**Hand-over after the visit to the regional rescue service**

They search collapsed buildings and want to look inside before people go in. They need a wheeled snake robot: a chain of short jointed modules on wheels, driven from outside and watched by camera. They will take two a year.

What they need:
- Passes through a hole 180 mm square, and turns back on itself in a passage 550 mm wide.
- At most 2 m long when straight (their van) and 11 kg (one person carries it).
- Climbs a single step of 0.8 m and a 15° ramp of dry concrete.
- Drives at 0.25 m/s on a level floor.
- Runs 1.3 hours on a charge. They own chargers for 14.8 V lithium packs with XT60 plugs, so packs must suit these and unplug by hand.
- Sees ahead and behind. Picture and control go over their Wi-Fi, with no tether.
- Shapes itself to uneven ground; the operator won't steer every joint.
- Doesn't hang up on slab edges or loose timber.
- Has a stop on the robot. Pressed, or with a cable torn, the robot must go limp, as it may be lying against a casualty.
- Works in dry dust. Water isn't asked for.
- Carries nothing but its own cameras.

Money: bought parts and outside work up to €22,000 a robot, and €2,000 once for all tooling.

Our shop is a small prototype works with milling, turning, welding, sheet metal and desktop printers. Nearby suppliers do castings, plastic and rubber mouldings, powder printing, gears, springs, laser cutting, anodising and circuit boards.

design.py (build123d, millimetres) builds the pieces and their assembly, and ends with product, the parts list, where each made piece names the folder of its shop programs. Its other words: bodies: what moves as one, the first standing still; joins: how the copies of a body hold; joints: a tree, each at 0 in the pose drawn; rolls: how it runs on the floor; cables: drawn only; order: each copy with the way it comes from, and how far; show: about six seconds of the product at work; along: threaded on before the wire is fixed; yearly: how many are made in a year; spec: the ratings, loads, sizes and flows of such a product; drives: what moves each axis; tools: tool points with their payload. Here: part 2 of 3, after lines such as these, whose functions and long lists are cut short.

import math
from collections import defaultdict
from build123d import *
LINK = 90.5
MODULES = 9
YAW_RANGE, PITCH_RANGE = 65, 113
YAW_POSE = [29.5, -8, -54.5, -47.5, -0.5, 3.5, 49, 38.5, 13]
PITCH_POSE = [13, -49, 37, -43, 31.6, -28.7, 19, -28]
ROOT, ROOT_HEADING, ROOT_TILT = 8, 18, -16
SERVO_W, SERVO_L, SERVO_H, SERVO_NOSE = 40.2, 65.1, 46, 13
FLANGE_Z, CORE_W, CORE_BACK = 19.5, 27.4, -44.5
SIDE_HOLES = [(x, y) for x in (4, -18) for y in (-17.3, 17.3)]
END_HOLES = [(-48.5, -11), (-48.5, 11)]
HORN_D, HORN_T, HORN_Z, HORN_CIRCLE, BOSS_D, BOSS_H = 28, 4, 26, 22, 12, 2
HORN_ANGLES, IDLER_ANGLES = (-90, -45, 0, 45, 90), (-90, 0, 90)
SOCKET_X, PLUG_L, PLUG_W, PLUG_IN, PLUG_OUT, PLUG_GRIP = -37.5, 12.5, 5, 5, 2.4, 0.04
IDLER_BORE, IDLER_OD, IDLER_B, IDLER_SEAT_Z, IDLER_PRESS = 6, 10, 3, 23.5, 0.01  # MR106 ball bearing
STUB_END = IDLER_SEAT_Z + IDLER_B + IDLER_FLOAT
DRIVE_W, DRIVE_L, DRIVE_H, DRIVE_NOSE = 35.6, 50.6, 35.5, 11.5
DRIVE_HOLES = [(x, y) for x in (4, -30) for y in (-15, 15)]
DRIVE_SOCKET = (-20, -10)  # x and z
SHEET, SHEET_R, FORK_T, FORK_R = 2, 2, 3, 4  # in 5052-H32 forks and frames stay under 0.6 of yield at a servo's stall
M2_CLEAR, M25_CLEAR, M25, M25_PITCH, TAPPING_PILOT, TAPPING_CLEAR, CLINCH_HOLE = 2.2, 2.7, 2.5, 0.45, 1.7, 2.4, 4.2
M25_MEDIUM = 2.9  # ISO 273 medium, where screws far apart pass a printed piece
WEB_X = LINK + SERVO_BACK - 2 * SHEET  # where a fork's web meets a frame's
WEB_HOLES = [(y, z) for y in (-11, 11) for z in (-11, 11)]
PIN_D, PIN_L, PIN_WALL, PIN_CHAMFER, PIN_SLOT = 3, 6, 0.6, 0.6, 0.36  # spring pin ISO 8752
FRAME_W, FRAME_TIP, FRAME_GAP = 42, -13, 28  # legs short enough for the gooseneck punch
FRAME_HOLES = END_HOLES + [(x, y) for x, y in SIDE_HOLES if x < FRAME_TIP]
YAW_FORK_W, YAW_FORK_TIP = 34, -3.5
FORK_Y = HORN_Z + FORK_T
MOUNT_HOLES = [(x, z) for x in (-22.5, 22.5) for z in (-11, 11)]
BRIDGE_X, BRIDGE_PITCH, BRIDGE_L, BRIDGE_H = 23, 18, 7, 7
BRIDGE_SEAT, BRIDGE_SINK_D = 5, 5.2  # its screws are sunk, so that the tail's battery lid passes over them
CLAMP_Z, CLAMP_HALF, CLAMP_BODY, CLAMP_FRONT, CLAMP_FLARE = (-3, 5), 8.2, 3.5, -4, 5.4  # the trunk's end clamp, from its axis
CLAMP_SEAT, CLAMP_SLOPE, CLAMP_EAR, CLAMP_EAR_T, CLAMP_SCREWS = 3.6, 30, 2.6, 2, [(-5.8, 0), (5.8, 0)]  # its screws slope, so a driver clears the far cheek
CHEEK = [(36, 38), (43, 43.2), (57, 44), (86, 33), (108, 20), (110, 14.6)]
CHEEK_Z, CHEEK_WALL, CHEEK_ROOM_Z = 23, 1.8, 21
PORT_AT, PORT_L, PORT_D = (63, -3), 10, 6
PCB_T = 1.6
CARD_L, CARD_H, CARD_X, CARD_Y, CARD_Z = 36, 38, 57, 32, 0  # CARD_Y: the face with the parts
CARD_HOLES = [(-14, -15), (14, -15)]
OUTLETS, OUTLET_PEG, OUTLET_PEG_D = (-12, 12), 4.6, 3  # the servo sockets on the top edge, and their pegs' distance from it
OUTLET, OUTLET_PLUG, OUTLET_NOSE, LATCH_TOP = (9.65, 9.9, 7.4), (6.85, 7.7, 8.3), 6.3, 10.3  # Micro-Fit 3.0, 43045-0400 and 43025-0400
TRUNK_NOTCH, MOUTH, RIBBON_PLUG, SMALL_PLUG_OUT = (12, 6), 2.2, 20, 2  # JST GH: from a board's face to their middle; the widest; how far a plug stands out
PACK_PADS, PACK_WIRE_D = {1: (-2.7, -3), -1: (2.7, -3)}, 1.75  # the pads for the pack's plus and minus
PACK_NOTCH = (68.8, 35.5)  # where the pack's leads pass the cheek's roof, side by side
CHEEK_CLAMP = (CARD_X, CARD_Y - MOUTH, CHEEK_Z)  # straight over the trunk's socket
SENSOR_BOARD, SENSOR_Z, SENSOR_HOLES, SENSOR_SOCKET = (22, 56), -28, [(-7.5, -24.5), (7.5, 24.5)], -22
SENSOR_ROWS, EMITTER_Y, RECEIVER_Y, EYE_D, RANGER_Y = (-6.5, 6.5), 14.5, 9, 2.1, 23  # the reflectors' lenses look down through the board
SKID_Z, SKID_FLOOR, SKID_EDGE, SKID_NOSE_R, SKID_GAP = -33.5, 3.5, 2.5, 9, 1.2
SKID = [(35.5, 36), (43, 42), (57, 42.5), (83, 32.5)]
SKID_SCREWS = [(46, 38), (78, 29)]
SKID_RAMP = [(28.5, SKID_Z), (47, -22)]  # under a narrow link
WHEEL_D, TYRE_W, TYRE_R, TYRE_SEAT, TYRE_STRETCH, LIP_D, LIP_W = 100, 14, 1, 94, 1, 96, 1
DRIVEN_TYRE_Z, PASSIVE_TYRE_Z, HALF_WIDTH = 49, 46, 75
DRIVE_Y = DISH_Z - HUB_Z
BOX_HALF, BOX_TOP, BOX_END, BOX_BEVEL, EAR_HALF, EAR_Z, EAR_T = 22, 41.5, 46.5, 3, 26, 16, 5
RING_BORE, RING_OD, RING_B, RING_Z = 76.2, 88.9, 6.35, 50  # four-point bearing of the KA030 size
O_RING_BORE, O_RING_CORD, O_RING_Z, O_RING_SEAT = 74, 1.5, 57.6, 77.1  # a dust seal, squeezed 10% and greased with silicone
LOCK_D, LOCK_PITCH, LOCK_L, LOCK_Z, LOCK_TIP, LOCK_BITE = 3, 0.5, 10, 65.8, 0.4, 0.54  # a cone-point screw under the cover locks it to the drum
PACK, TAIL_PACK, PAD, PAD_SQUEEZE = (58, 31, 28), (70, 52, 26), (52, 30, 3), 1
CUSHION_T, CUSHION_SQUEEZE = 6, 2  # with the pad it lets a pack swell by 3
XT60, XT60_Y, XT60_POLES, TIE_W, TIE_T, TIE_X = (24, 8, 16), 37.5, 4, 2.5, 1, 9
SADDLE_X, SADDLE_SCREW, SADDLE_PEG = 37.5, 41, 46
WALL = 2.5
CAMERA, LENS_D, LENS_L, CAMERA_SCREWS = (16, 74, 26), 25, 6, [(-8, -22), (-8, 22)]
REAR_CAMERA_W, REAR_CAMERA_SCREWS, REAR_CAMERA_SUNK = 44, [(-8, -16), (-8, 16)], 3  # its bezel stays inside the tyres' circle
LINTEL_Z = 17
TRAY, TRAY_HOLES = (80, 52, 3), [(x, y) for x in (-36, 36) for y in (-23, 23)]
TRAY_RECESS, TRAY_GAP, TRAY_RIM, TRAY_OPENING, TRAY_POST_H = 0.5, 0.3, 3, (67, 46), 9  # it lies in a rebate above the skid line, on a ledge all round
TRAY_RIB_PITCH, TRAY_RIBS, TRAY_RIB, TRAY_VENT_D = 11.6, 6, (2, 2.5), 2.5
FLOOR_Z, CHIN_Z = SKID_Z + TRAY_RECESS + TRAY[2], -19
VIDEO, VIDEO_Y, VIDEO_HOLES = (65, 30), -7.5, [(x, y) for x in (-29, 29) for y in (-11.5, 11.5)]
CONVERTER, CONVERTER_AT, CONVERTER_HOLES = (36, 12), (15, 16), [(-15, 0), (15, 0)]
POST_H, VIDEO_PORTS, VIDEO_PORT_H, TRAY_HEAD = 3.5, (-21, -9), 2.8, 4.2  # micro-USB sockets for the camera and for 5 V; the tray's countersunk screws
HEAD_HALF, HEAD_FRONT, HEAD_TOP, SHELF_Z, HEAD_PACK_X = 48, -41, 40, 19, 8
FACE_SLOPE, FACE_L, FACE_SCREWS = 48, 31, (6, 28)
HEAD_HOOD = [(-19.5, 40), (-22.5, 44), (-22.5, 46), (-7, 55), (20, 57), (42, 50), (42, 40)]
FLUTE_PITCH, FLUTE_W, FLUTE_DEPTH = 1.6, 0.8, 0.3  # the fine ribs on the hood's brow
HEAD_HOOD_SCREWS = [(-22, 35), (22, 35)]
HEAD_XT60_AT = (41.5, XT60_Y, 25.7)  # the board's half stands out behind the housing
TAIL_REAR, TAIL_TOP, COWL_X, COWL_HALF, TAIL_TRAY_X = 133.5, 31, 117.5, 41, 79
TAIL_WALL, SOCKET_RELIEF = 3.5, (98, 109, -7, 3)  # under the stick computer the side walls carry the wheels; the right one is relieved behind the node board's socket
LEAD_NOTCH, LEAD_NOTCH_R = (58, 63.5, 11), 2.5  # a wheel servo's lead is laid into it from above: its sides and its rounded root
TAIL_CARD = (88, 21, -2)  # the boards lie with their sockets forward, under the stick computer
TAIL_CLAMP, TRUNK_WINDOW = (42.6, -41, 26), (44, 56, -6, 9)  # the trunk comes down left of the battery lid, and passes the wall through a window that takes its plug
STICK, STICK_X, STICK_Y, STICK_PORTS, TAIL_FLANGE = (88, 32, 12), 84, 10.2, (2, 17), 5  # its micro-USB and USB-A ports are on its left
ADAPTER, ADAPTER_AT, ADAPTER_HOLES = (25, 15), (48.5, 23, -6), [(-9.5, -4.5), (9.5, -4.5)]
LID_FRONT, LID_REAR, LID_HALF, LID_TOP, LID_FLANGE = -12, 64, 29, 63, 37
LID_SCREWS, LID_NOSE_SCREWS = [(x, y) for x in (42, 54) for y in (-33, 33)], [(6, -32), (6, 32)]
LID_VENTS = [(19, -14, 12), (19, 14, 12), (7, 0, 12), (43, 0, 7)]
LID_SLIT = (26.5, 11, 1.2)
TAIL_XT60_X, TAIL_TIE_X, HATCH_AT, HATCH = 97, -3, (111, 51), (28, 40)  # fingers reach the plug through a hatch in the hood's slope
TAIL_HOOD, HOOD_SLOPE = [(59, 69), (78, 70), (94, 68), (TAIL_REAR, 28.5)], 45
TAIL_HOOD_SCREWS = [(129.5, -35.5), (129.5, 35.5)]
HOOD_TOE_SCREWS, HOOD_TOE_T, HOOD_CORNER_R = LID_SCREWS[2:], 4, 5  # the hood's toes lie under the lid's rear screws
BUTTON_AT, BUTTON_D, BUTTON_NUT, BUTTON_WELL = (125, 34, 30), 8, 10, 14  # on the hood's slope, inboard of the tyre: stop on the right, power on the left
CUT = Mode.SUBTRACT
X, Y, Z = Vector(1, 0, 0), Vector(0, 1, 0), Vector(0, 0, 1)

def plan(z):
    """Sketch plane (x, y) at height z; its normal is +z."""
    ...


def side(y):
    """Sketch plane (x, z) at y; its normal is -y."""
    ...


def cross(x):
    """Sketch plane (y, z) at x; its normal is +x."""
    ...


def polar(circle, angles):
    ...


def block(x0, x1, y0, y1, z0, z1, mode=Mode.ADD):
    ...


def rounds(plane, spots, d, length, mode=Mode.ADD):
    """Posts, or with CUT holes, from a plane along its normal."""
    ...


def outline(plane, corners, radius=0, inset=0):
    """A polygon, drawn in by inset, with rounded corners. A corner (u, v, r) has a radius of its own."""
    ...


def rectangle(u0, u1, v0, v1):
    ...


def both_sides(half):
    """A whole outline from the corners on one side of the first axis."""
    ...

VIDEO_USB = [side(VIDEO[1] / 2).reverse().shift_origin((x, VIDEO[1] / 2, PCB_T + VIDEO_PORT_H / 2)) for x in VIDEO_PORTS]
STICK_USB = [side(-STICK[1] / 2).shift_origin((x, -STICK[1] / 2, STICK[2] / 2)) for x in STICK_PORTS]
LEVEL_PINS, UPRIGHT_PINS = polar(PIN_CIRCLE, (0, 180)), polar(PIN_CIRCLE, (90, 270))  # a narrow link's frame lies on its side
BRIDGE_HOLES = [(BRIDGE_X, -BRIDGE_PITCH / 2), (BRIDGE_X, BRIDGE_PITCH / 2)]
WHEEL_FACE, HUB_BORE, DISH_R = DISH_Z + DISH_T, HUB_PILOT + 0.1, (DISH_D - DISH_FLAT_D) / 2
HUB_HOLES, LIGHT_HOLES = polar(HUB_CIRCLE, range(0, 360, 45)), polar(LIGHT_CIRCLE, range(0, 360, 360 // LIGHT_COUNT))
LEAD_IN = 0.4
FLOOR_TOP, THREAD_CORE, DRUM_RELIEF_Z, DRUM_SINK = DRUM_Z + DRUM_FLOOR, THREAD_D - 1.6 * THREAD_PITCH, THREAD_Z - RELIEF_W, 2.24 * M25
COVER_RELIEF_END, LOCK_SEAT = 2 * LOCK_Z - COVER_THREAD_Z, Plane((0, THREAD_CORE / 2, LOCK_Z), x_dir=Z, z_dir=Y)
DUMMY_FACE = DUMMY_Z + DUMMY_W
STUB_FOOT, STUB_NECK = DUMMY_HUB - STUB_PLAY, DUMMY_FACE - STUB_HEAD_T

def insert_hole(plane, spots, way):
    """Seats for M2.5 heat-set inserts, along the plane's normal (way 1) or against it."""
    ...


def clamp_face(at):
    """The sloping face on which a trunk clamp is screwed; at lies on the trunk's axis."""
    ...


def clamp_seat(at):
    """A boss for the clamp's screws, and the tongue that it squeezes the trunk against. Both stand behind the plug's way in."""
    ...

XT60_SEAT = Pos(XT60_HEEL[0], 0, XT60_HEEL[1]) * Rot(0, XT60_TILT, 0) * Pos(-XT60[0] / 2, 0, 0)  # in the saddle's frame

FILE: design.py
def make_right_cheek():  # in a wide link's frame
    front, inner, frame_y, frame_z = CHEEK[0][0], CHEEK[-1][1], FRAME_W / 2 + 0.3, FLANGE_Z + SHEET
    corners = [(*c, r) for c, r in zip(CHEEK, (3, 6, 30, 40, 4, 0))]
    skin, back, roof = [(front, 0), *corners, (CHEEK[-1][0], 0)], CARD_Y + PCB_T, CHEEK_Z - CHEEK_ROOM_Z
    posts = [(CARD_X + x, CARD_Z + z) for x, z in CARD_HOLES]
    tabs = [(LINK + x, y) for x, y in SIDE_HOLES if y > 0]
    with BuildPart() as cheek:
        extrude(outline(plan(-CHEEK_Z), skin), amount=2 * CHEEK_Z)
        fillet([e for e in cheek.edges().filter_by(Plane.XY) if e.center().Y > 1], 2)
        extrude(outline(plan(-CHEEK_ROOM_Z), skin, inset=CHEEK_WALL), amount=2 * CHEEK_ROOM_Z, mode=CUT)
        block(0, 2 * LINK, -1, inner, -CHEEK_Z, CHEEK_Z, CUT)
        block(0, LINK + FRAME_TIP + 0.5, 0, frame_y, -frame_z, frame_z, CUT)
        block(0, LINK + SERVO_NOSE + 0.5, 0, SERVO_W / 2 + 0.3, -CHEEK_ROOM_Z, CHEEK_ROOM_Z, CUT)
        block(0, tabs[1][0] - 4, 0, frame_y, -CHEEK_Z, CHEEK_Z, CUT)
        block(tabs[1][0] + 5, tabs[0][0] - 5, inner + 2, frame_y + 1, -CHEEK_Z, CHEEK_Z, CUT)  # the window between the tabs
        block(front + 3, CARD_X + OUTLETS[1] + OUTLET_PLUG[0] / 2 + 0.6, frame_y, CARD_Y + 1, CHEEK_ROOM_Z, CHEEK_Z, CUT)  # the roof is open over all three sockets
        block(CARD_X + CLAMP_HALF, PACK_NOTCH[0] + 3, CARD_Y, PACK_NOTCH[1] + 1.5, CHEEK_ROOM_Z, CHEEK_Z, CUT)  # the pack's leads slide in here with their board
        clamp_seat(CHEEK_CLAMP)
        block(CARD_X - RIBBON_PLUG / 2, CARD_X + RIBBON_PLUG / 2, 0, back, -CHEEK_Z, -CHEEK_ROOM_Z, CUT)  # for the ribbon and the sensor lead
        block(CARD_X - 4, CARD_X + 4, 0, back + 3.5, -CHEEK_Z, -CHEEK_ROOM_Z, CUT)
        for post, wall_y in zip(posts, (42, 37.4)):
            rounds(side(wall_y), [post], 5.5, wall_y - back)
        extrude(outline(plan(-2 * CHEEK_Z), skin), amount=4 * CHEEK_Z, mode=Mode.INTERSECT)
        for level, spots, way in ((CHEEK_Z, [(SADDLE_SCREW, XT60_Y)], -1), (-CHEEK_Z, SKID_SCREWS, 1)):  # bosses for the saddle and the skid
            rounds(plan(level + way), spots, 5.4, way * 5)
            rounds(plan(level), spots, TAPPING_PILOT, way * 5, CUT)
        rounds(plan(CHEEK_ROOM_Z), [(SADDLE_PEG, XT60_Y)], 2.4, roof, CUT)
        rounds(side(back), posts, TAPPING_PILOT, -3.9, CUT)
        for way in (1, -1):  # the rear tabs stand on the servo's flanges
            rounds(plan(way * FLANGE_Z), tabs[:1], 5.2, way * SHEET)
        rounds(plan(-CHEEK_Z), tabs, M25_CLEAR, 2 * CHEEK_Z, CUT)
        with BuildSketch(side(back)):
            with Locations(PORT_AT):
                SlotOverall(PORT_L, PORT_D)
        extrude(amount=-15, mode=CUT)
    return cheek.part


def make_left_cheek():
    with BuildPart() as cheek:
        add(mirror(make_right_cheek(), about=Plane.XZ, mode=Mode.PRIVATE))
    return cheek.part


SKID_HOLES = [(x, way * y) for x, y in SKID_SCREWS for way in (1, -1)]
SENSOR_EYES = [(x, way * y) for x in SENSOR_ROWS for y in (EMITTER_Y, RECEIVER_Y) for way in (1, -1)]


def make_belly_skid():  # in a wide link's frame: a tray that shuts the sensor board in, and bears on cheeks, frame and servo
    nose, floor, board = SKID[0][0], SKID_Z + SKID_FLOOR, SENSOR_Z - PCB_T
    swing, clear = math.radians(YAW_RANGE), YAW_FORK_W / 2 + SKID_GAP
    heel = (LINK - clear * math.sin(swing), clear * math.cos(swing))  # its rear edge clears the yaw fork's swing
    horn = (SKID[-1][0], heel[1] + (SKID[-1][0] - heel[0]) * math.tan(swing))
    skin = both_sides([*SKID, horn, heel, (LINK - clear, clear * math.tan((math.pi / 2 - swing) / 2))])
    ribs = [CARD_X + way * (SENSOR_BOARD[0] / 2 + 1.2) for way in (-1, 1)]
    with BuildPart() as skid:
        extrude(outline(plan(SKID_Z), skin), amount=-CHEEK_Z - SKID_Z)
        chamfer(skid.edges().group_by(Axis.Z)[0], SKID_EDGE)
        extrude(outline(side(HALF_WIDTH), [(nose, 0), (nose, SKID_Z, SKID_NOSE_R), (LINK, SKID_Z), (LINK, 0)]), amount=2 * HALF_WIDTH, mode=Mode.INTERSECT)
        extrude(outline(plan(floor), skin, inset=2) & outline(plan(floor), rectangle(nose + 5, LINK, -HALF_WIDTH, HALF_WIDTH)), amount=-floor, dir=Z, mode=CUT)
        for x in ribs:
            block(x - 0.8, x + 0.8, -36.5, 36.5, floor, -CHEEK_Z)
        for way in (1, -1):  # pads under the servo frame's legs
            block(nose + 3, ribs[0] + 0.8, way * 15, way * 20, floor, -FLANGE_Z - SHEET)
        rounds(plan(floor), SKID_HOLES, 7.4, -CHEEK_Z - floor)
        rounds(plan(SKID_Z), SKID_HOLES, TAPPING_CLEAR, -SKID_Z, CUT)
        rounds(plan(SKID_Z), SKID_HOLES, 4.8, -CHEEK_Z - 2 - SKID_Z, CUT)
        seats = [(CARD_X + way * x, y) for x, y in SENSOR_HOLES for way in (1, -1)]
        rounds(plan(floor), seats, 5, board - floor)
        rounds(plan(board), seats, TAPPING_PILOT, SKID_Z - board, CUT)
        rounds(plan(SKID_Z), [(CARD_X + x, y) for x, y in SENSOR_EYES], 4, SKID_FLOOR, CUT)
        rounds(plan(SKID_Z), [(CARD_X, way * RANGER_Y) for way in (1, -1)], 8, SKID_FLOOR, CUT)
    return skid.part


def fork_skid(rear):
    """A shoe under a yaw fork's lower leg that covers idler and screws; rear: the corners of its end, seen from the side."""
    half, bend = YAW_FORK_W / 2, FORK_R + FORK_T
    with BuildPart() as skid:
        with BuildSketch(plan(SKID_Z)):
            SlotCenterPoint((LINK / 2, 0), (0, 0), YAW_FORK_W)
        extrude(amount=-SKID_Z)
        chamfer(skid.edges().group_by(Axis.Z)[0], SKID_EDGE)
        extrude(outline(side(half), [(-LINK, -FORK_Y), (-LINK, SKID_Z), *rear]), amount=2 * half, mode=Mode.INTERSECT)
        extrude(outline(side(half), [(-LINK, 0), (-LINK, -FORK_Y), (WEB_X + 0.3, -FORK_Y, bend), (WEB_X + 0.3, 0)]), amount=2 * half, mode=CUT)
        rounds(plan(-FORK_Y), polar(HORN_CIRCLE, IDLER_ANGLES), 5.4, -1.8, CUT)
        rounds(plan(SKID_Z), BRIDGE_HOLES, M25_CLEAR, -FORK_Y - SKID_Z, CUT)
        rounds(plan(SKID_Z), BRIDGE_HOLES, 5.4, 2, CUT)
    return skid.part


def make_joint_skid():  # its ramp rises to the pitch servo's frame
    top = -FRAME_W / 2 - 0.2
    with BuildPart() as skid:
        add(fork_skid([*SKID_RAMP, (SKID_RAMP[1][0], top), (0, top)]))
    return skid.part


def make_tail_skid():  # it runs level into the tail's shells
    with BuildPart() as skid:
        add(fork_skid([(WEB_X - 1.3, SKID_Z), (WEB_X - 0.3, SKID_Z + 1), (WEB_X - 0.3, -FORK_Y)]))
    return skid.part


def make_video_tray():  # the ribbed floor of head and tail, with sunk screws
    video, converter = [(x, y + VIDEO_Y) for x, y in VIDEO_HOLES], [(x + CONVERTER_AT[0], y + CONVERTER_AT[1]) for x, y in CONVERTER_HOLES]
    rib_w, rib_h = TRAY_RIB
    with BuildPart() as tray:
        with BuildSketch():
            RectangleRounded(*TRAY[:2], 3)
            with GridLocations(TRAY_RIB_PITCH, 9, TRAY_RIBS - 1, 3):
                Circle(TRAY_VENT_D / 2, mode=CUT)
        extrude(amount=-TRAY[2])
        chamfer(tray.faces().sort_by(Axis.Z)[0].outer_wire().edges(), LEAD_IN)
        with BuildSketch():
            with GridLocations(TRAY_RIB_PITCH, 0, TRAY_RIBS, 1):
                Rectangle(rib_w, TRAY_OPENING[1] - 2 * TRAY_GAP)
        extrude(amount=rib_h)
        rounds(plan(0), video + converter, 5, POST_H)
        rounds(plan(POST_H), video + converter, TAPPING_PILOT, -5.5, CUT)
        with Locations(plan(-TRAY[2]).reverse()), Locations(*TRAY_HOLES):
            CounterSinkHole(TAPPING_CLEAR / 2, TRAY_HEAD / 2, TRAY[2], 90)
    return tray.part


def tray_seat(at, screws):
    """The rebate, the opening inside its ledge, and the screw posts for a video tray whose top lies at `at`."""
    face = Plane(at)
    with BuildSketch(face) as rebate:
        RectangleRounded(TRAY[0] + 2 * TRAY_GAP, TRAY[1] + 2 * TRAY_GAP, 3)
    extrude(rebate.sketch, amount=SKID_Z - FLOOR_Z, mode=CUT)
    with BuildSketch(face) as opening:
        Rectangle(*TRAY_OPENING)
    extrude(opening.sketch, amount=WALL, mode=CUT)
    rounds(face, screws, 5.5, TRAY_POST_H)
    rounds(face, screws, TAPPING_PILOT, TRAY_POST_H - 1.5, CUT)


HEAD_TRAY, TAIL_TRAY = Pos(0, 0, FLOOR_Z) * Rot(0, 0, 90), Pos(TAIL_TRAY_X, 0, FLOOR_Z)
FACE = Pos(HEAD_FRONT, 0, LINTEL_Z) * Rot(0, -FACE_SLOPE, 0)
HEAD_CAMERA = Pos(HEAD_FRONT - 1, 0, 0) * Rot(0, 0, 180)
TAIL_CAMERA = Pos(TAIL_REAR - REAR_CAMERA_SUNK, 0, 0)


def make_head_housing():
    brow = HEAD_FRONT + (HEAD_TOP - LINTEL_Z) / math.tan(math.radians(FACE_SLOPE))
    sole = TRAY[1] / 2 + TRAY_RIM  # the chin ramps down to the skid line ahead of the tray
    skin = [(WEB_X, HEAD_TOP), (brow, HEAD_TOP), (HEAD_FRONT, LINTEL_Z), (HEAD_FRONT, CHIN_Z, 6), (-sole, SKID_Z, 4), (sole, SKID_Z, 4), (WEB_X, -27, 4)]
    inside, rear, window = HEAD_HALF - WALL, WEB_X - 4, CAMERA[2] / 2
    room = [(rear, HEAD_TOP), (HEAD_FRONT, HEAD_TOP), (HEAD_FRONT, LINTEL_Z), (HEAD_FRONT + 13, LINTEL_Z), (HEAD_FRONT + 13, window), (HEAD_FRONT + WALL, window),
            (HEAD_FRONT + WALL, CHIN_Z + 1), (-sole, FLOOR_Z + WALL), (rear, FLOOR_Z + WALL)]
    pack_front, pack_end = HEAD_PACK_X - PACK[1] / 2 - 0.5, PACK[0] / 2 + 0.5
    plug_x, plug_z, plug_half = HEAD_XT60_AT[0], HEAD_XT60_AT[2], XT60[1] / 2
    with BuildPart() as head:
        extrude(outline(side(HEAD_HALF), skin), amount=2 * HEAD_HALF)
        extrude(outline(side(inside), room), amount=2 * inside, mode=CUT)
        tray_seat(HEAD_TRAY, TRAY_HOLES)
        block(HEAD_FRONT, HEAD_FRONT + WALL, -CAMERA[1] / 2 - 0.3, CAMERA[1] / 2 + 0.3, -window - 0.4, window, CUT)
        rounds(plan(LINTEL_Z), [(HEAD_FRONT - 1 - x, y) for x, y in CAMERA_SCREWS], M25_CLEAR, window - LINTEL_Z, CUT)
        # the pack's shelf and fences, and the rib behind the face plate
        block(-14, rear, -inside, inside, SHELF_Z - SHEET, SHELF_Z)
        block(pack_front - 2, pack_front, -12, 8, SHELF_Z, SHELF_Z + 8)
        for way in (1, -1):
            block(HEAD_PACK_X, HEAD_PACK_X + 12, way * pack_end, way * (pack_end + 2), SHELF_Z, SHELF_Z + 8)
        block(pack_front + PACK[1] + 1, rear, -12, 12, SHELF_Z, SHELF_Z + 8)
        extrude(outline(side(4), [(HEAD_FRONT, LINTEL_Z), (HEAD_FRONT + 3, window + 0.5), (-26, window + 0.5), (-13, SHELF_Z - SHEET), (-13, 32), (brow + 1, HEAD_TOP), (brow, HEAD_TOP)]), amount=8)
        insert_hole(Plane(FACE), [(s, 0) for s in FACE_SCREWS], -1)
        # an open notch in the rear wall takes the pack's plug on its ledge and the converter's lead
        block(rear, WEB_X, 28, XT60_Y + plug_half + 1.5, plug_z - SHEET - TIE_T - 0.3, HEAD_TOP, CUT)
        block(rear - 5, WEB_X, XT60_Y - plug_half, XT60_Y + plug_half, plug_z - SHEET, plug_z)
        block(rear - 5, plug_x - TIE_X - TIE_W / 2 - 0.5, XT60_Y - plug_half, XT60_Y + plug_half, SHELF_Z, plug_z)
        block(rear - 6, rear, 22, 33, SHELF_Z - SHEET, SHELF_Z, CUT)
        rounds(cross(rear), WEB_HOLES, 7.5, -2)
        insert_hole(cross(WEB_X), WEB_HOLES, -1)
        rounds(cross(WEB_X), HEAD_HOOD_SCREWS, M25_CLEAR, -4, CUT)
        for way in (1, -1):  # the dummy wheels' bosses
            rounds(side(way * HEAD_HALF), [(0, 0)], 20, way * (HEAD_HALF - STUB_FOOT))
            rounds(side(way * STUB_FOOT), [(0, 0)], 5, way * 9, CUT)
    return head.part


def make_head_hood():
    front, rear, inside = HEAD_HOOD[1][0], HEAD_HOOD[-1][0], HEAD_HALF - WALL
    crown = HEAD_HOOD[2:-1]
    pad_z, plug_top = SHELF_Z + PACK[2] + CUSHION_T - CUSHION_SQUEEZE, HEAD_XT60_AT[2] + XT60[2]
    foot, brow = Vector(crown[0][0], 0, crown[0][1]), Vector(crown[1][0], 0, crown[1][1])
    with BuildPart() as hood:
        extrude(outline(side(HEAD_HALF), [(*c, 3) if c in crown[1:3] else c for c in HEAD_HOOD]), amount=2 * HEAD_HALF)
        extrude(outline(plan(HEAD_TOP), both_sides([(front, HEAD_HALF), (rear - 11, HEAD_HALF, 6), (rear, HEAD_HALF - 8, 4)])), amount=20, mode=Mode.INTERSECT)
        extrude(outline(side(inside), [(-17, HEAD_TOP), (-19.5, 45.3), (-6.5, 53), (19.7, 55), (WEB_X - 4, 51.6), (WEB_X - 4, HEAD_TOP)]), amount=2 * inside, mode=CUT)
        block(WEB_X - 1, rear - 2, -36, 36, HEAD_TOP, 48, CUT)
        block(WEB_X - 6, rear, XT60_Y - 3.5, XT60_Y + 3.5, HEAD_TOP, plug_top + 4.5, CUT)  # clears the plug's tie
        block(WEB_X - 6, rear, XT60_Y - 5.5, XT60_Y + 5.5, HEAD_TOP, plug_top + 1.5, CUT)
        for y in (-22, 0, 22):  # ribs press on the pack's cushion
            extrude(outline(side(y + 4), [(-7, pad_z), (23, pad_z), (23, 55), (19.7, 55.5), (-7, 53.5)]), amount=8)
        with BuildSketch(Plane((foot + brow) / 2, x_dir=brow - foot, z_dir=(brow - foot).cross(Y))):
            with GridLocations(0, FLUTE_PITCH, 1, int(2 * inside / FLUTE_PITCH)):
                Rectangle((brow - foot).length - 2, FLUTE_W)
        extrude(amount=-FLUTE_DEPTH, mode=CUT)
        for y, z in HEAD_HOOD_SCREWS:  # lugs
            block(WEB_X - 10, WEB_X - 4, y - 4.2, y + 4.2, z - 4, 53.5)
        insert_hole(cross(WEB_X - 4), HEAD_HOOD_SCREWS, -1)
    return hood.part


def tail_posts(at, holes):
    """Posts on the right wall for a board that lies with its top edge forward."""
    x, y, z = at
    spots, wall = [(x - v, z + u) for u, v in holes], FORK_Y - WALL
    rounds(side(wall), spots, 5.5, wall - y - PCB_T)
    rounds(side(FORK_Y), spots, TAPPING_PILOT, FORK_Y - y, CUT)


def tail_shell():  # the right half, in the tail link's frame
    wall, flange, window, seam = FORK_Y - WALL, WEB_X + TAIL_FLANGE, CAMERA[2] / 2, 0.3
    heel, ledge = TAIL_TRAY_X + TRAY[0] / 2 + TRAY_RIM, FLOOR_Z + WALL
    skin = [(WEB_X, TAIL_TOP), (WEB_X, SKID_Z + 1.5), (WEB_X + 2.5, SKID_Z), (heel, SKID_Z, 4), (TAIL_REAR, CHIN_Z, 6), (TAIL_REAR, LINTEL_Z),
            (COWL_X, LINTEL_Z), (COWL_X, TAIL_TOP)]
    room = [(flange, TAIL_TOP), (flange, ledge), (heel, ledge), (TAIL_REAR - WALL, CHIN_Z + 1), (TAIL_REAR - WALL, window), (COWL_X, window), (COWL_X, TAIL_TOP)]
    mounts, camera = [(LINK + x, z) for x, z in MOUNT_HOLES], [(TAIL_REAR - REAR_CAMERA_SUNK + x, y) for x, y in REAR_CAMERA_SCREWS if y > 0]
    stick_end = STICK_X + STICK[0] / 2 + 0.3
    with BuildPart() as shell:
        extrude(outline(side(FORK_Y), skin), amount=FORK_Y - seam)
        extrude(outline(side(FORK_Y - TAIL_WALL), room), amount=wall, mode=CUT)
        block(flange, COWL_X, 0, wall, LINTEL_Z - 1, TAIL_TOP, CUT)  # room for the stick computer
        # the rear camera's window, and the ledge that the hood is screwed to
        block(COWL_X, TAIL_REAR, wall, COWL_HALF, window, LINTEL_Z)
        block(COWL_X, TAIL_REAR, 0, REAR_CAMERA_W / 2 + 0.3, -window - 0.4, window, CUT)
        rounds(plan(LINTEL_Z), TAIL_HOOD_SCREWS[1:], M25_MEDIUM, window - LINTEL_Z, CUT)
        rounds(plan(LINTEL_Z), camera, M25_CLEAR, window - LINTEL_Z, CUT)
        rounds(plan(LINTEL_Z), camera, 5.4, -2, CUT)
        # a ledge and an end fence for the stick computer
        block(flange, flange + 7, seam, wall, LINTEL_Z - 2.5, LINTEL_Z)
        block(stick_end, stick_end + 2, seam, STICK[1] / 2, LINTEL_Z, LINTEL_Z + 8)
        # the ear under the battery tray
        block(flange - 1, 58, wall, LID_FLANGE, TAIL_TOP - 6, TAIL_TOP)
        insert_hole(plan(TAIL_TOP), [c for c in LID_SCREWS if c[1] > 0], -1)
        extrude(outline(side(FORK_Y), rectangle(*LEAD_NOTCH, 2 * TAIL_TOP), LEAD_NOTCH_R), amount=TAIL_WALL, mode=CUT)
        rounds(side(wall), mounts, 7, 2.5)
        rounds(side(FORK_Y), mounts, M25 + 1, 5, CUT)
        tail_posts(TAIL_CARD, CARD_HOLES)
        tray_seat(TAIL_TRAY, [c for c in TRAY_HOLES if c[1] > 0])
        rounds(cross(WEB_X), [c for c in WEB_HOLES if c[0] > 0], M25_CLEAR, TAIL_FLANGE, CUT)
    return shell.part


def make_right_tail_shell():
    with BuildPart() as shell:
        add(tail_shell())
        tail_posts(ADAPTER_AT, ADAPTER_HOLES)
        extrude(outline(side(FORK_Y - WALL), rectangle(*SOCKET_RELIEF), 2), amount=TAIL_WALL - WALL, mode=CUT)
    return shell.part


def make_left_tail_shell():
    fence, (_, clamp_y, clamp_z) = STICK_Y - STICK[1] / 2 - 0.3, TAIL_CLAMP
    with BuildPart() as shell:
        add(mirror(tail_shell(), about=Plane.XZ, mode=Mode.PRIVATE))
        block(WEB_X, TAIL_CLAMP[0] + CLAMP_HALF, clamp_y + 7, -FORK_Y, clamp_z - 5, TAIL_TOP)  # the trunk's clamp sits on the ear
        clamp_seat(TAIL_CLAMP)
        insert_hole(plan(TAIL_TOP), LID_SCREWS[:1], -1)
        extrude(outline(side(TAIL_WALL - FORK_Y), rectangle(*TRUNK_WINDOW), 3), amount=TAIL_WALL, mode=CUT)
        for x in (WEB_X + TAIL_FLANGE, COWL_X + 4):  # fences keep the stick computer against the right wall
            block(x, x + 7, fence - 2, fence, LINTEL_Z, LINTEL_Z + 8)
    return shell.part


LID_Z = TAIL_TOP + SHEET


def make_battery_lid():  # in the tail link's frame
    skin, roof = rectangle(LID_FRONT, LID_REAR, -LID_HALF, LID_HALF), LID_TOP - 2
    with BuildPart() as lid:
        extrude(outline(plan(LID_Z), skin, 5), amount=LID_TOP - LID_Z)
        fillet(lid.edges().group_by(Axis.Z)[-1], 2.5)
        extrude(outline(plan(LID_Z), rectangle(0, 58, -LID_FLANGE, LID_FLANGE), 2), amount=2)
        extrude(outline(plan(LID_Z), skin, inset=2.7), amount=roof - LID_Z, mode=CUT)
        rounds(plan(LID_Z), LID_SCREWS + LID_NOSE_SCREWS, M25_CLEAR, 2, CUT)
        for x, y, d in LID_VENTS:
            rounds(plan(roof), [(x, y)], d, 2, CUT)
        with BuildSketch(plan(roof)):
            with Locations((57, 0)):
                SlotOverall(24, 4, rotation=90)
            with Locations((LID_SLIT[0], 0)):
                SlotOverall(*LID_SLIT[1:])
        extrude(amount=2, mode=CUT)
        for way in (1, -1):  # windows at the corners and in the sides
            extrude(outline(plan(LID_Z + 14), rectangle(LID_FRONT - 5, LID_FRONT + 9, way * 18, way * 36), 4), amount=20, mode=CUT)
            extrude(outline(plan(LID_Z + 19), rectangle(33, 51, way * 22, way * 36), 4), amount=20, mode=CUT)
            extrude(outline(side(way * LID_HALF), rectangle(12, 22, LID_Z + 5, roof - 3), 2), amount=way * 3, mode=CUT)
        extrude(outline(cross(LID_FRONT), rectangle(-11, 11, LID_Z + 15, roof - 5), 2), amount=3, mode=CUT)
        block(LID_REAR - 3, LID_REAR, -5, 5, LID_Z, roof - 5, CUT)  # for the pack's leads
    return lid.part


def button_seat(s):
    x, y, z = BUTTON_AT
    return Pos(x, s * y, z) * Rot(0, HOOD_SLOPE, 0)

def make_tail_hood():  # in the tail link's frame
    (front, brim), *ridge, knee = TAIL_HOOD
    inside, over, edge = COWL_HALF - 2, BOX_TOP + 0.5, COWL_HALF - BUTTON_AT[1]
    box_front, box_rear, toe_z, toe_x = LINK - BOX_HALF - 1, LINK + BOX_HALF + 1, LID_Z + 2, HOOD_TOE_SCREWS[0][0] - 4
    crown = [(front, brim), (*ridge[0], 40), (*ridge[1], 28), (*knee, 6)]
    with BuildPart() as hood:
        extrude(outline(side(COWL_HALF), [*crown, (TAIL_REAR, LINTEL_Z), (front, LINTEL_Z)]), amount=2 * COWL_HALF)
        extrude(outline(side(inside), [(front - 19, brim - 1), *crown[1:], (TAIL_REAR, 0), (front - 19, 0)], inset=2), amount=2 * inside, mode=CUT)
        for x, y in TAIL_HOOD_SCREWS:  # feet, screwed from below
            block(x - 3.5, TAIL_REAR - 1, y - math.copysign(4, y), math.copysign(COWL_HALF, y), LINTEL_Z, LINTEL_Z + 6)
        insert_hole(plan(LINTEL_Z), TAIL_HOOD_SCREWS, 1)
        for s in (1, -1):  # a well for each button, open to the side; the wall keeps its nut from turning
            seat, well, trap = Plane(button_seat(s)), BUTTON_WELL / 2, BUTTON_NUT / 2 + 0.3
            extrude(outline(seat.offset(-2), rectangle(-well - 1.5, well + 1, -s * 7.5, s * edge)), amount=5.5, dir=seat.z_dir)
            extrude(outline(seat, rectangle(-well, well, -s * 6, s * edge)), amount=10, dir=seat.z_dir, mode=CUT)
            extrude(outline(seat.offset(-2), rectangle(-trap - 1, trap + 1, -trap, trap)), amount=12, dir=-seat.z_dir, mode=CUT)
            rounds(seat, [(0, 0)], BUTTON_D + 0.4, -2, CUT)
        # room for the battery lid and the wheel servos' boxes, a vent, and the hatch over the pack's plug
        extrude(outline(side(COWL_HALF), [(front, LINTEL_Z), (front, toe_z), (box_front, toe_z), (box_front, over, HOOD_CORNER_R), (box_rear, over, HOOD_CORNER_R),
                                          (box_rear, LINTEL_Z)]), amount=2 * COWL_HALF, mode=CUT)
        with BuildSketch(plan(brim - 3)):
            with Locations((81, 0)):
                RectangleRounded(9, 48, 2)
        extrude(amount=8, mode=CUT)
        with BuildSketch(Plane(Pos(HATCH_AT[0], 0, HATCH_AT[1]) * Rot(0, HOOD_SLOPE, 0))):
            RectangleRounded(*HATCH, 5)
        extrude(amount=3, both=True, mode=CUT)
        for s in (1, -1):  # the toes, each with a gusset up the side wall
            inboard, outboard, top = s * (LID_HALF + 0.5), s * COWL_HALF, toe_z + HOOD_TOE_T
            extrude(outline(plan(toe_z), [(toe_x, inboard, 1.5), (box_front, inboard), (box_front, outboard), (toe_x, outboard, 3)]), amount=HOOD_TOE_T)
            extrude(outline(side(outboard), [(toe_x + 3, top), (front, top), (front, top + 8)]), amount=s * (COWL_HALF - inside))
        rounds(plan(toe_z), HOOD_TOE_SCREWS, M25_MEDIUM, HOOD_TOE_T, CUT)
        block(122.5, 124.5, STICK_Y - 8, STICK_Y + 8, LINTEL_Z + STICK[2], 37)  # holds the stick computer down
    return hood.part


# ---------------------------------------------------------------- circuit boards

CARD_EDGE, TRUNK_MOUTH = CARD_H / 2, CARD_H / 2 - TRUNK_NOTCH[1]
CARD_OUTLETS = {"Switch board": OUTLETS, "Node board": OUTLETS[1:]}  # in a left cheek the node board's lies forward, out of the battery tray's sweep


def bare_card(piece):  # +y is the edge with the servo sockets
    notch = TRUNK_NOTCH[0] / 2
    corners = [*rectangle(-CARD_L / 2, CARD_L / 2, -CARD_EDGE, CARD_EDGE)[:3], (notch, CARD_EDGE), (notch, TRUNK_MOUTH), (-notch, TRUNK_MOUTH), (-notch, CARD_EDGE), (-CARD_L / 2, CARD_EDGE)]
    with BuildPart() as card:
        extrude(outline(plan(0), corners, 1), amount=PCB_T)
        rounds(plan(0), CARD_HOLES, TAPPING_CLEAR, PCB_T, CUT)
        rounds(plan(0), [(x, CARD_EDGE - OUTLET_PEG) for x in CARD_OUTLETS[piece]], OUTLET_PEG_D, PCB_T, CUT)
    return card.part


def make_node_board():
    with BuildPart() as board:
        add(bare_card("Node board"))
    return board.part


def make_switch_board():
    with BuildPart() as board:
        add(bare_card("Switch board"))
        rounds(plan(0), PACK_PADS.values(), PACK_WIRE_D, PCB_T, CUT)
    return board.part


def make_sensor_board():  # +y points to the node board
    with BuildPart() as board:
        with BuildSketch():
            RectangleRounded(*SENSOR_BOARD, 1)
        extrude(amount=PCB_T)
        rounds(plan(0), SENSOR_HOLES, TAPPING_CLEAR, PCB_T, CUT)
        rounds(plan(0), SENSOR_EYES, EYE_D, PCB_T, CUT)
    return board.part


# ---------------------------------------------------------------- the chain, and where each copy goes

def link_frames():
    frames = [Location()]
    for k in range(2 * MODULES - 1):
        frames.append(frames[-1] * Pos(LINK, 0, 0) * (Rot(0, PITCH_POSE[k // 2], 0) if k % 2 else Rot(0, 0, YAW_POSE[k // 2])))
    ground = Pos(0, 0, WHEEL_D / 2) * Rot(0, 0, ROOT_HEADING) * Rot(0, ROOT_TILT, 0) * frames[ROOT].inverse()
    return [ground * frame for frame in frames]


FRAMES = link_frames()
TAIL = len(FRAMES) - 1
OVER, TO_RIGHT, TO_REAR = Rot(180, 0, 0), Rot(-90, 0, 0), Rot(0, 90, 0)  # turn a piece's z down, to the right, to the rear
SHORT, MIDDLE, LONG = "Screw M2.5x6", "Screw M2.5x8", "Screw M2.5x12"

places, bodies = defaultdict(list), defaultdict(list, {f"link {ROOT}": []})
joints, drives, joins, order, cables = [], [], [], [], []


def point(frame, *at):
    return [round(v, 3) for v in (frame * Pos(*at)).position]


def way_of(frame, way):
    return [round(v, 6) for v in (frame * Pos(Vector(way).normalized())).position - frame.position]


def place(piece, body, at):
    places[piece].append(at)
    bodies[body].append(name := f"{piece}-{len(places[piece])}")
    return name


def put(steps, names, frame=None, way=Z, travel=30):
    steps.append({"put": names, **({"from": way_of(frame, way), "travel": travel} if frame else {})})


def fit(steps, piece, body, at, way=Z, travel=30):
    """Places one copy and puts it in from a direction of its own."""
    name = place(piece, body, at)
    put(steps, [name], at if steps else None, way, travel)
    return name


def fasten(steps, piece, body, face, spots, travel=30):
    """Screws, nuts or inserts at spots of a face, put in along its z."""
    names = [place(piece, body, face * Pos(*spot)) for spot in spots]
    put(steps, names, face, Z, travel)
    return names


def group(name):
    order.append({"group": name, "steps": []})
    return order[-1]["steps"]


def set_inserts(steps, host, body, face, spots, piece="Insert M2.5"):
    joins.extend([name, host, "press"] for name in fasten(steps, piece, body, face, spots))  # knurled, and melted in with a hot tip


def cable(d, finish, *spots):
    """Each spot: link, point and direction in that link's frame."""
    cables.append({"d": d, "finish": finish, "through": [[f"link {k}", point(FRAMES[k], *at), way_of(FRAMES[k], way)] for k, at, way in spots]})


def driven_side(k):
    """1 where a wide link drives its right wheel, -1 its left; the sides change at each axle."""
    return 1 if k % 4 else -1


def flank(frame, s):
    return frame * Rot(0, 0, 0 if s > 0 else 180)


def plug_in(steps, case, body, servo, x, y, z):
    plug = fit(steps, "Servo plug", body, servo * Pos(x, y, z) * Rot(math.copysign(90, -y), 0, 0))
    joins.append([plug, case, "press"])  # a friction latch holds it, and it pulls out by hand


def joint_servo(k, aside, fork=None):
    """The frame and servo at the rear of link k, and the joint to link k + 1. The frame is screwed and pinned to the link's fork."""
    body, follower, yaw = f"link {k}", f"link {k + 1}", k % 2 == 0
    lying = Location() if yaw else TO_RIGHT
    servo, output = FRAMES[k] * Pos(LINK, 0, 0) * lying, FRAMES[k + 1] * lying
    idler_steps = []
    idler = fit(idler_steps, "Idler", follower, output * OVER)
    seat = Pos(0, 0, IDLER_SEAT_Z)
    rings = [place("Idler bearing outer ring", follower, output * OVER * seat), place("Idler bearing inner ring", body, servo * OVER * seat)]
    put(idler_steps, rings, output * OVER)
    joins.append([rings[0], idler, "press"])  # sold as a set; a sleeve presses on the outer ring only
    order.insert(-1, {"group": f"idler {k + 1}", "steps": idler_steps})
    frame = fit(aside, "Servo frame", body, servo, X, 30)
    fasten(aside, SHORT, body, FRAMES[k] * Pos(WEB_X + SHEET, 0, 0) * TO_REAR, WEB_HOLES, 75)
    if fork:  # the pins stand out equally on both sides, with their slots in the line of the load
        ends = servo * Location(cross(WEB_X - LINK + (SHEET - FORK_T + PIN_L) / 2))
        joins.extend([pin, web, "press"] for pin in fasten(aside, "Spring pin", body, ends, LEVEL_PINS, 75) for web in (fork, frame))
    unit = [place("Joint servo case", body, servo), place("Joint servo horn", follower, output)]
    put(aside, unit, servo, X, 70)
    for face in (servo, servo * OVER):
        fasten(aside, SHORT, body, face * Pos(0, 0, FLANGE_Z + SHEET), END_HOLES if yaw else FRAME_HOLES)
    put(aside, [f"@idler {k + 1}"], servo, -Z)
    fit(aside, "Idler screw", body, servo * OVER * Pos(0, 0, STUB_END))
    plug_in(aside, unit[0], body, servo, SOCKET_X, (-driven_side(k) if yaw else -1) * SERVO_W / 2, 0)
    name = f"yaw {k // 2 + 1}" if yaw else f"pitch {k // 2 + 1}"
    limit, pose = (YAW_RANGE, YAW_POSE[k // 2]) if yaw else (PITCH_RANGE, PITCH_POSE[k // 2])
    on, moves, sense = (body, follower, 1) if k >= ROOT else (follower, body, -1)
    joints.append({"name": name, "type": "hinge", "on": on, "moves": moves, "at": point(servo, 0, 0, 0), "axis": way_of(servo, sense * Z), "range": [-limit - pose, limit - pose]})
    drives.append({"joint": name, "by": unit, "rated": 2, "peak": 10, "speed": 330, "brake": False})  # 225:1, at 14.8 V; rated is a fifth of stall


def screw_fork(steps, k):
    """Link k's fork onto the horn and idler of the servo ahead. Past their grip the five horn screws bear in shear, 180 N each at stall."""
    output = FRAMES[k] if k % 2 else FRAMES[k] * TO_RIGHT
    fasten(steps, SHORT, f"link {k}", output * Pos(0, 0, FORK_Y), polar(HORN_CIRCLE, HORN_ANGLES))
    fasten(steps, SHORT, f"link {k}", output * OVER * Pos(0, 0, FORK_Y), polar(HORN_CIRCLE, IDLER_ANGLES))


def cheek_card(s):
    """A board's face in a cheek; its parts look to the centre plane."""
    return flank(Pos(CARD_X, s * CARD_Y, CARD_Z), s) * Rot(90, 0, 0)


def tail_card(s, at=TAIL_CARD):
    x, y, z = at
    return flank(Pos(x, s * y, z), s) * Rot(90, 0, 0) * Rot(0, 0, s * 90)


def card(steps, piece, body, at):
    """A board with its servo sockets soldered on. Gives each socket's name and place."""
    aside, name = [], f"{piece} {len(places[piece]) + 1}"
    board = fit(aside, piece, body, at * Pos(0, 0, -PCB_T))
    sockets = [(fit(aside, "Board socket", body, mouth), mouth) for mouth in (at * Pos(x, CARD_EDGE, 0) for x in CARD_OUTLETS[piece])]
    joins.extend([socket, board, "solder"] for socket, mouth in sockets)
    order.insert(-1, {"group": name, "steps": aside})
    put(steps, [f"@{name}"], at)
    fasten(steps, "Board screw", body, at, CARD_HOLES)
    return sockets


def plug_boards(steps, body, sockets):
    for socket, mouth in sockets:
        joins.append([fit(steps, "Board plug", body, mouth, Y, 10), socket, "press"])  # its thumb latch holds it


def usb_plug(steps, piece, host, body, port):
    joins.append([fit(steps, piece, body, port, Z, 12), host, "press"])  # the socket's springs hold it


def cheek_groups(k):
    """Both cheeks with their boards, and the skid with its own. Gives the sockets that take a plug."""
    body, frame, sockets = f"link {k}", FRAMES[k], []
    for s, piece in ((1, "Right cheek"), (-1, "Left cheek")):
        steps = group(f"{piece} {k}")
        fit(steps, piece, body, frame)
        node = s == driven_side(k)
        fitted = card(steps, "Node board" if node else "Switch board", body, frame * cheek_card(s))
        if node:
            sockets += fitted if k else []  # the head has no wheel servo
        else:
            sockets += fitted if k + 1 < TAIL else fitted[:1]  # no pitch servo follows the last yaw servo, which takes the front socket
    steps = group(f"skid {k}")
    fit(steps, "Belly skid", body, frame)
    sensor = flank(frame * Pos(CARD_X, 0, SENSOR_Z), driven_side(k))
    fit(steps, "Sensor board", body, sensor * Pos(0, 0, -PCB_T))
    fasten(steps, "Board screw", body, sensor, SENSOR_HOLES)
    return sockets


def fit_cheeks(steps, k, sockets):
    body, frame = f"link {k}", FRAMES[k]
    for s, piece in ((1, "Right cheek"), (-1, "Left cheek")):
        put(steps, [f"@{piece} {k}"], frame, s * Y, 45)
    for face in (frame, frame * OVER):
        fasten(steps, MIDDLE, body, face * Pos(LINK, 0, CHEEK_Z), SIDE_HOLES)
    plug_boards(steps, body, sockets)
    put(steps, [f"@skid {k}"], frame, -Z)
    fasten(steps, "Tapping screw", body, frame * OVER * Pos(0, 0, CHEEK_Z + 2), SKID_HOLES)


def fit_skid(k, piece):
    fit(order, piece, f"link {k}", FRAMES[k], -Z, 20)
    fasten(order, SHORT, f"link {k}", FRAMES[k] * OVER * Pos(0, 0, -SKID_Z - 2), BRIDGE_HOLES)


def tie_plug(steps, body, at, host, tie_x, way=Z):
    """The tie holds one half of the plug; the other pulls off by hand."""
    plug, tie = fit(steps, "XT60 plug", body, at, way, 40), place("Cable tie", body, at * Pos(tie_x, 0, 0))
    steps.append({"put": [tie], "in_place": "tied"})
    joins.extend([[tie, plug, "tie"], [tie, host, "tie"]])


def wheel_joint(name, k, axle, s):
    joints.append({"name": name, "type": "hinge", "on": f"link {k}", "moves": name, "at": point(axle, 0, 0, PASSIVE_TYRE_Z), "axis": way_of(axle, -s * Z)})


def fit_tyre(steps, rim, body, axle, z):
    """It lies between the rim's lips, keyed by its pegs and bonded all round with rubber-toughened cyanoacrylate."""
    tyre = place("Tyre", body, axle * Pos(0, 0, z + TYRE_W / 2))
    steps.append({"put": [tyre], "in_place": "opened"})  # stretched over the lips until its pegs drop into their holes
    joins.append([tyre, rim, "glue"])


def driven_wheel(name, k, centre, s, plug_way):
    body, box_at = f"link {k}", flank(centre, s)
    axle = box_at * TO_RIGHT
    servo = axle * Pos(0, 0, DRIVE_Y) * Rot(0, 0, 90)
    steps = group(f"{name} servo")
    fit(steps, "Servo box", body, box_at)
    unit = [place("Wheel servo case", body, servo), place("Wheel servo horn", name, servo)]
    put(steps, unit, servo)
    fasten(steps, MIDDLE, body, servo * OVER * Pos(0, 0, DRIVE_Y - FORK_Y - 2), DRIVE_HOLES)
    plug_in(steps, unit[0], body, servo, DRIVE_SOCKET[0], -plug_way * s * DRIVE_W / 2, DRIVE_SOCKET[1])
    steps = group(name)
    fit_tyre(steps, fit(steps, "Driven wheel", name, axle), name, axle, DRIVEN_TYRE_Z)
    put(order, [f"@{name} servo"], axle, Z, 50)
    fasten(order, MIDDLE, body, axle * Pos(0, 0, FORK_Y + EAR_T), MOUNT_HOLES, 50)
    put(order, [f"@{name}"], axle, Z, 35)
    fit(order, "Hub ring", name, axle * Pos(0, 0, WHEEL_FACE), Z, 10)
    fasten(order, "Hub screw", name, axle * Pos(0, 0, WHEEL_FACE + SHEET), HUB_HOLES)
    wheel_joint(name, k, axle, s)
    drives.append({"joint": name, "by": unit, "rated": 0.6, "peak": 3.1, "speed": 400, "brake": False})  # 193:1, at 14.8 V; rated is a fifth of stall


def passive_wheel(name, k, s):
    body, carrier_at = f"link {k}", flank(FRAMES[k], s)
    axle = carrier_at * TO_RIGHT
    steps = group(name)
    rim = fit(steps, "Passive rim", name, axle)
    rings = [place("Wheel bearing outer ring", name, axle * Pos(0, 0, RING_Z)), place("Wheel bearing inner ring", body, axle * Pos(0, 0, RING_Z))]
    put(steps, rings, axle)
    joins.append([rings[0], rim, "press"])
    joins.append([fit(steps, "Bearing keeper", name, axle), rim, "snap"])
    fit_tyre(steps, rim, name, axle, PASSIVE_TYRE_Z)
    fit(order, "Drum carrier", body, carrier_at, Y, 50)
    fit(order, "Battery drum", body, axle, Z, 40)
    fasten(order, "Drum screw", body, axle * Pos(0, 0, FLOOR_TOP), MOUNT_HOLES, 50)
    put(order, [f"@{name}"], axle, Z, 35)
    steps = group(f"{name} pack")  # it lies in the drum's pocket between pad and cushion, and the cover slips on the cushion's film
    pack_at = axle * Pos(0, 0, FLOOR_TOP + PAD[2] - PAD_SQUEEZE)
    pack = fit(steps, "Battery pack", body, pack_at)
    joins.append([fit(steps, "Foam pad", body, axle * Pos(0, 0, FLOOR_TOP), -Z), pack, "glue"])
    joins.append([fit(steps, "Foam cushion", body, pack_at * Pos(0, 0, PACK[2] - CUSHION_SQUEEZE / 2)), pack, "glue"])
    put(order, [f"@{name} pack"], axle, Z, 40)
    fit(order, "O-ring", body, axle * Pos(0, 0, O_RING_Z), Z, 25)
    fit(order, "Battery cover", body, axle, Z, 25)
    fit(order, "Lock screw", body, axle * Location(LOCK_SEAT.offset(-LOCK_BITE)), Z, 12)
    wheel_joint(name, k, axle, s)


def video_tray(name, body, at):
    steps = group(name)
    fit(steps, "Video tray", body, at)
    module = fit(steps, "Video module", body, at * Pos(0, VIDEO_Y, POST_H))
    fit(steps, "Converter", body, at * Pos(*CONVERTER_AT, POST_H))
    for spot, holes in (((0, VIDEO_Y), VIDEO_HOLES), (CONVERTER_AT, CONVERTER_HOLES)):
        fasten(steps, "Tapping screw", body, at * Pos(*spot, POST_H + PCB_T), holes)
    for port in VIDEO_USB:
        usb_plug(steps, "Micro-USB plug", module, body, at * Pos(0, VIDEO_Y, POST_H) * Location(port))


def fit_tray(steps, name, body, at):
    put(steps, [f"@{name}"], at, -Z)
    fasten(steps, "Tray screw", body, at * OVER * Pos(0, 0, TRAY[2]), TRAY_HOLES)


def fit_camera(steps, piece, body, at):
    put(steps, [place(piece, body, at), place(f"{piece} lens", body, at * Pos(LENS_L - 3, 0, 0) * TO_REAR)], at, X)


def head():
    body, frame = "link 0", FRAMES[0]
    tray = frame * HEAD_TRAY
    sockets = cheek_groups(0)
    video_tray("head tray", body, tray)
    steps = group("head hood")
    lugs = frame * Pos(WEB_X - 4, 0, 0) * Location(cross(0))
    set_inserts(steps, fit(steps, "Head hood", body, frame), body, lugs, HEAD_HOOD_SCREWS)
    steps = group("head")
    housing = fit(steps, "Head housing", body, frame)
    set_inserts(steps, housing, body, frame * Location(cross(WEB_X)), WEB_HOLES)
    set_inserts(steps, housing, body, frame * FACE, [(s, 0) for s in FACE_SCREWS])
    joint_servo(0, steps)
    fit_cheeks(steps, 0, sockets)
    fit_tray(steps, "head tray", body, tray)
    fit_camera(steps, "Camera", body, frame * HEAD_CAMERA)
    fasten(steps, MIDDLE, body, frame * HEAD_CAMERA * Pos(0, 0, LINTEL_Z), CAMERA_SCREWS, 50)
    pack_at = frame * Pos(HEAD_PACK_X, 0, SHELF_Z) * Rot(0, 0, 90)
    pack = fit(steps, "Battery pack", body, pack_at)
    joins.append([fit(steps, "Foam cushion", body, pack_at * Pos(0, 0, PACK[2] - CUSHION_SQUEEZE / 2)), pack, "glue"])
    tie_plug(steps, body, frame * Pos(*HEAD_XT60_AT), housing, -TIE_X)
    fit(steps, "Face plate", body, frame * FACE)
    fasten(steps, SHORT, body, frame * FACE * Pos(0, 0, SHEET), [(s, 0) for s in FACE_SCREWS])
    put(steps, ["@head hood"], frame)
    fasten(steps, MIDDLE, body, lugs * Pos(0, 0, 4), HEAD_HOOD_SCREWS, 80)
    for s, name in ((1, "right dummy wheel"), (-1, "left dummy wheel")):
        axle = flank(frame, s) * TO_RIGHT
        set_inserts(steps, housing, body, axle * Pos(0, 0, STUB_FOOT), [(0, 0)], "Insert M4")
        fit(steps, "Dummy wheel", name, axle)
        fit(steps, "Stub axle", body, axle)
        fit(steps, "Axle screw", body, axle * Pos(0, 0, DUMMY_FACE))
        wheel_joint(name, 0, axle, s)
    put(order, ["@head"])


def narrow_link(k):
    body, frame = f"link {k}", FRAMES[k]
    steps = group(body)
    joint_servo(k, steps, fit(steps, "Yaw fork", body, frame))
    put(order, [f"@{body}"], frame, X, 50)
    screw_fork(order, k)
    fit_skid(k, "Joint skid")


def clamp_cables(k):
    """The bridge goes on last, over the cables as they are laid."""
    fit(order, "Cable bridge", f"link {k}", FRAMES[k] * Pos(BRIDGE_X, 0, FORK_Y), Z, 20)
    fasten(order, MIDDLE, f"link {k}", FRAMES[k] * Pos(0, 0, FORK_Y + BRIDGE_SEAT), BRIDGE_HOLES)


def clamp_trunk(k, at):
    """The trunk's plug is pushed home first."""
    face = FRAMES[k] * at * Location(clamp_face((0, 0, 0)))
    put(order, [place("Trunk clamp", f"link {k}", FRAMES[k] * at)], face, Z, 15)
    fasten(order, "Tapping screw", f"link {k}", face * Pos(0, 0, CLAMP_EAR_T), CLAMP_SCREWS, 15)


def wide_link(k):
    body, frame, s = f"link {k}", FRAMES[k], driven_side(k)
    sockets = cheek_groups(k)
    steps = group(body)
    joint_servo(k, steps, fit(steps, "Pitch fork", body, frame))
    fit_cheeks(steps, k, sockets)
    saddle_at = frame * Pos(0, -s * XT60_Y, 0)
    saddle = fit(steps, "Plug saddle", body, saddle_at)
    fasten(steps, "Tapping screw", body, saddle_at * Pos(0, 0, CHEEK_Z + 2), [(SADDLE_SCREW, 0)])
    put(order, [f"@{body}"], frame, X, 70)
    screw_fork(order, k)
    driven_wheel(f"wheel {k // 2}", k, frame, s, 1)
    passive_wheel(f"passive wheel {k // 2}", k, -s)
    tie_plug(order, body, saddle_at * XT60_SEAT, saddle, TIE_X)


def tail():
    body, frame, sockets = f"link {TAIL}", FRAMES[TAIL], []
    tray = frame * TAIL_TRAY
    for s, piece in ((1, "Right tail shell"), (-1, "Left tail shell")):
        steps = group(piece)
        shell = fit(steps, piece, body, frame)
        set_inserts(steps, shell, body, flank(frame * Pos(LINK, 0, 0), s) * TO_RIGHT * Pos(0, 0, FORK_Y), MOUNT_HOLES)
        set_inserts(steps, shell, body, frame * Pos(0, 0, TAIL_TOP), [c for c in LID_SCREWS if s * c[1] > 0])
        sockets.append(card(steps, "Node board" if s > 0 else "Switch board", body, frame * tail_card(s))[0])  # the upper socket feeds that side's wheel
        if s > 0:
            adapter = frame * tail_card(s, ADAPTER_AT)
            fit(steps, "Bus adapter", body, adapter * Pos(0, 0, -PCB_T))
            fasten(steps, "Board screw", body, adapter, ADAPTER_HOLES)
    video_tray("tail tray", body, tray)
    steps = group("tail hood")
    set_inserts(steps, fit(steps, "Tail hood", body, frame), body, frame * Pos(0, 0, LINTEL_Z) * OVER, TAIL_HOOD_SCREWS)
    for s, piece in ((1, "Stop button"), (-1, "Power button")):
        button = frame * button_seat(s)
        fit(steps, "Button nut", body, button * OVER * Pos(0, 0, 2), Z, 20)
        put(steps, [place(piece, body, button), place(f"{piece} cap", body, button)], button)
    steps = group("computer")
    stick_at = frame * Pos(STICK_X, STICK_Y, LINTEL_Z)
    stick = fit(steps, "Stick computer", body, stick_at)
    for piece, port in zip(("Micro-USB plug", "USB-A plug"), STICK_USB):
        usb_plug(steps, piece, stick, body, stick_at * Location(port))
    joins.append([fit(steps, "Foam pad", body, stick_at * Pos((PAD[0] - STICK[0]) / 2, 0, STICK[2])), stick, "glue"])
    steps = group("tail")
    fit(steps, "Yaw fork", body, frame)
    for s, piece in ((1, "Right tail shell"), (-1, "Left tail shell")):
        put(steps, [f"@{piece}"], frame, s * Y, 50)
    fasten(steps, MIDDLE, body, frame * Pos(WEB_X + TAIL_FLANGE, 0, 0) * TO_REAR, WEB_HOLES, 60)
    plug_boards(steps, body, sockets)
    fit_tray(steps, "tail tray", body, tray)
    fit_camera(steps, "Rear camera", body, frame * TAIL_CAMERA)
    fasten(steps, SHORT, body, frame * TAIL_CAMERA * Pos(0, 0, LINTEL_Z - 2), REAR_CAMERA_SCREWS, 50)
    put(steps, ["@computer"], frame)
    put(order, ["@tail"], frame, X, 50)
    screw_fork(order, TAIL)
    fit_skid(TAIL, "Tail skid")
    for s, name in ((1, "right tail wheel"), (-1, "left tail wheel")):
        driven_wheel(name, TAIL, frame * Pos(LINK, 0, 0), s, -1)
    steps = group("battery tray")
    battery_tray = fit(steps, "Battery tray", body, frame * Pos(0, 0, TAIL_TOP))
    joins.extend([nut, battery_tray, "press"] for nut in fasten(steps, "Clinch nut", body, frame * Pos(0, 0, TAIL_TOP) * OVER, LID_NOSE_SCREWS))
    put(order, ["@battery tray"], frame)
    pack_at = frame * Pos((LID_FRONT + LID_REAR) / 2, 0, LID_Z)
    for way in (1, -1):
        joins.append([fit(order, "Foam pad", body, pack_at * Pos(way * (PAD[1] / 2 + 2), 0, 0) * Rot(0, 0, 90)), battery_tray, "glue"])
    fit(order, "Tail battery pack", body, pack_at * Pos(0, 0, PAD[2] - PAD_SQUEEZE))
    fit(order, "Battery lid", body, frame)
    fasten(order, MIDDLE, body, frame * Pos(0, 0, LID_Z + 2), [c for c in LID_SCREWS if c not in HOOD_TOE_SCREWS])
    fasten(order, SHORT, body, frame * Pos(0, 0, LID_Z + 2), LID_NOSE_SCREWS)
    tie_plug(order, body, frame * Pos(TAIL_XT60_X, 0, LID_Z), battery_tray, TAIL_TIE_X)
    put(order, ["@tail hood"], frame, Z, 60)
    fasten(order, MIDDLE, body, frame * Pos(0, 0, CAMERA[2] / 2) * OVER, TAIL_HOOD_SCREWS)
    fasten(order, LONG, body, frame * Pos(0, 0, LID_Z + 2 + HOOD_TOE_T), HOOD_TOE_SCREWS, 50)


head()
for link in range(1, TAIL):
    (narrow_link if link % 2 else wide_link)(link)
tail()
for link in range(0, TAIL, 2):  # each length of trunk runs from a node board to the next switch board, on the same side
    cheek_clamp = flank(Pos(CHEEK_CLAMP[0], driven_side(link) * CHEEK_CLAMP[1], CHEEK_CLAMP[2]), driven_side(link))
    clamp_trunk(link, cheek_clamp)
    if link + 1 == TAIL:
        clamp_trunk(TAIL, Pos(*TAIL_CLAMP))
    else:
        clamp_trunk(link + 2, cheek_clamp)
        clamp_cables(link + 1)

# Supply and signals
# - Packs, 14.8 V: ten of 0.85 Ah (tail 1.8 Ah), each through an XT60 plug and 0.82 mm2 leads to the 15 A fuse of its own switch
#   board, red to the pad marked +. Every plug can be pulled by hand, to charge a pack or to isolate it.
# - Servos, 14.8 V: a transistor on the switch board feeds three outlets, each with a time-lag fuse and a 0.34 mm2 lead of its
#   own: yaw and pitch 4 A (6.3 A at stall), wheel 2 A (1.7 A) by way of the ribbon and the node board. No servo is chained
#   through another. Each has its driver and encoder inside and no brake, and shuts down on overload and heat; a stall that
#   outlasts this opens its fuse. The same four-core leads carry the module's RS-485 bus.
# - Logic, 14.8 V through 1.5 A and a second transistor: over the ribbon to the node board, which steps it down to 3.3 V, 0.2 A for its
#   controller and, by a flat four-core lead (ground, supply, I2C), for the sensor board. The 13-core ribbon runs from board
#   to board inside the skid.
# - Trunk (ground, RS-485 pair, ON, RUN): from each node board to the next switch board. From the tail's node board the pair
#   ends at the bus adapter, on the stick computer's USB port.
# - Power: the button on the tail's left grounds ON, which switches on the logic of all ten node boards and both converters. Off,
#   the packs feed nothing.
# - 5 V, 4 A: a converter in the head and one in the tail, on the switched logic pin of the trunk socket that is free there,
#   feed video module and stick computer by micro-USB plugs. Each camera is on its video module's other socket.
USB, LEAD, WIRE, THIN, RIBBON = 3, 1.5, 2.3, 1.2, 0.9  # LEAD, THIN and RIBBON are flat: their thickness
BLACK, RED, GREY = "black rubber", "#8c1c24 plastic", "#9a9a9a plastic"
# The trunk's slack over each axle is 185 long between its clamps, and full pitch takes 182:
# a bend in the narrow link, a crest in the wide one, and its sideways slope there
SLACK = [((77, 41, 41), (-3, 24, 64), -1.4), ((35, 0, 36), (29, 30, 116), 1), ((66, 18, 61), (3, 20, 52), 0.4), ((35, 0, 36), (28, -18, 108), -0.3),
         ((60, 25, 59), (-3, 14, 51), 0.2), ((56, 2, 38), (29, -11, 94), -0.2), ((63, 37, 62), (36, 23, 49), 0.3), ((68, 0, 34), (28, 25, 90), 0.4)]
# The pitch servo's lead is 92 long from its plug to the bridge: full yaw takes 74, and the rest lets it flex on a radius of about 20.
# Its crest over the yaw servo, and its sideways slope there; y is outboard
LEAD_SLACK = [((65, 10, 54), -0.6), ((65, 8, 52), -0.3), ((66, 14, 52), -0.7), ((62, 7, 54), -0.6), ((65, 11, 53), -0.6), ((65, 8, 52), -0.3), ((65, 5, 54), -0.4), ((64, 10, 51), -0.4)]
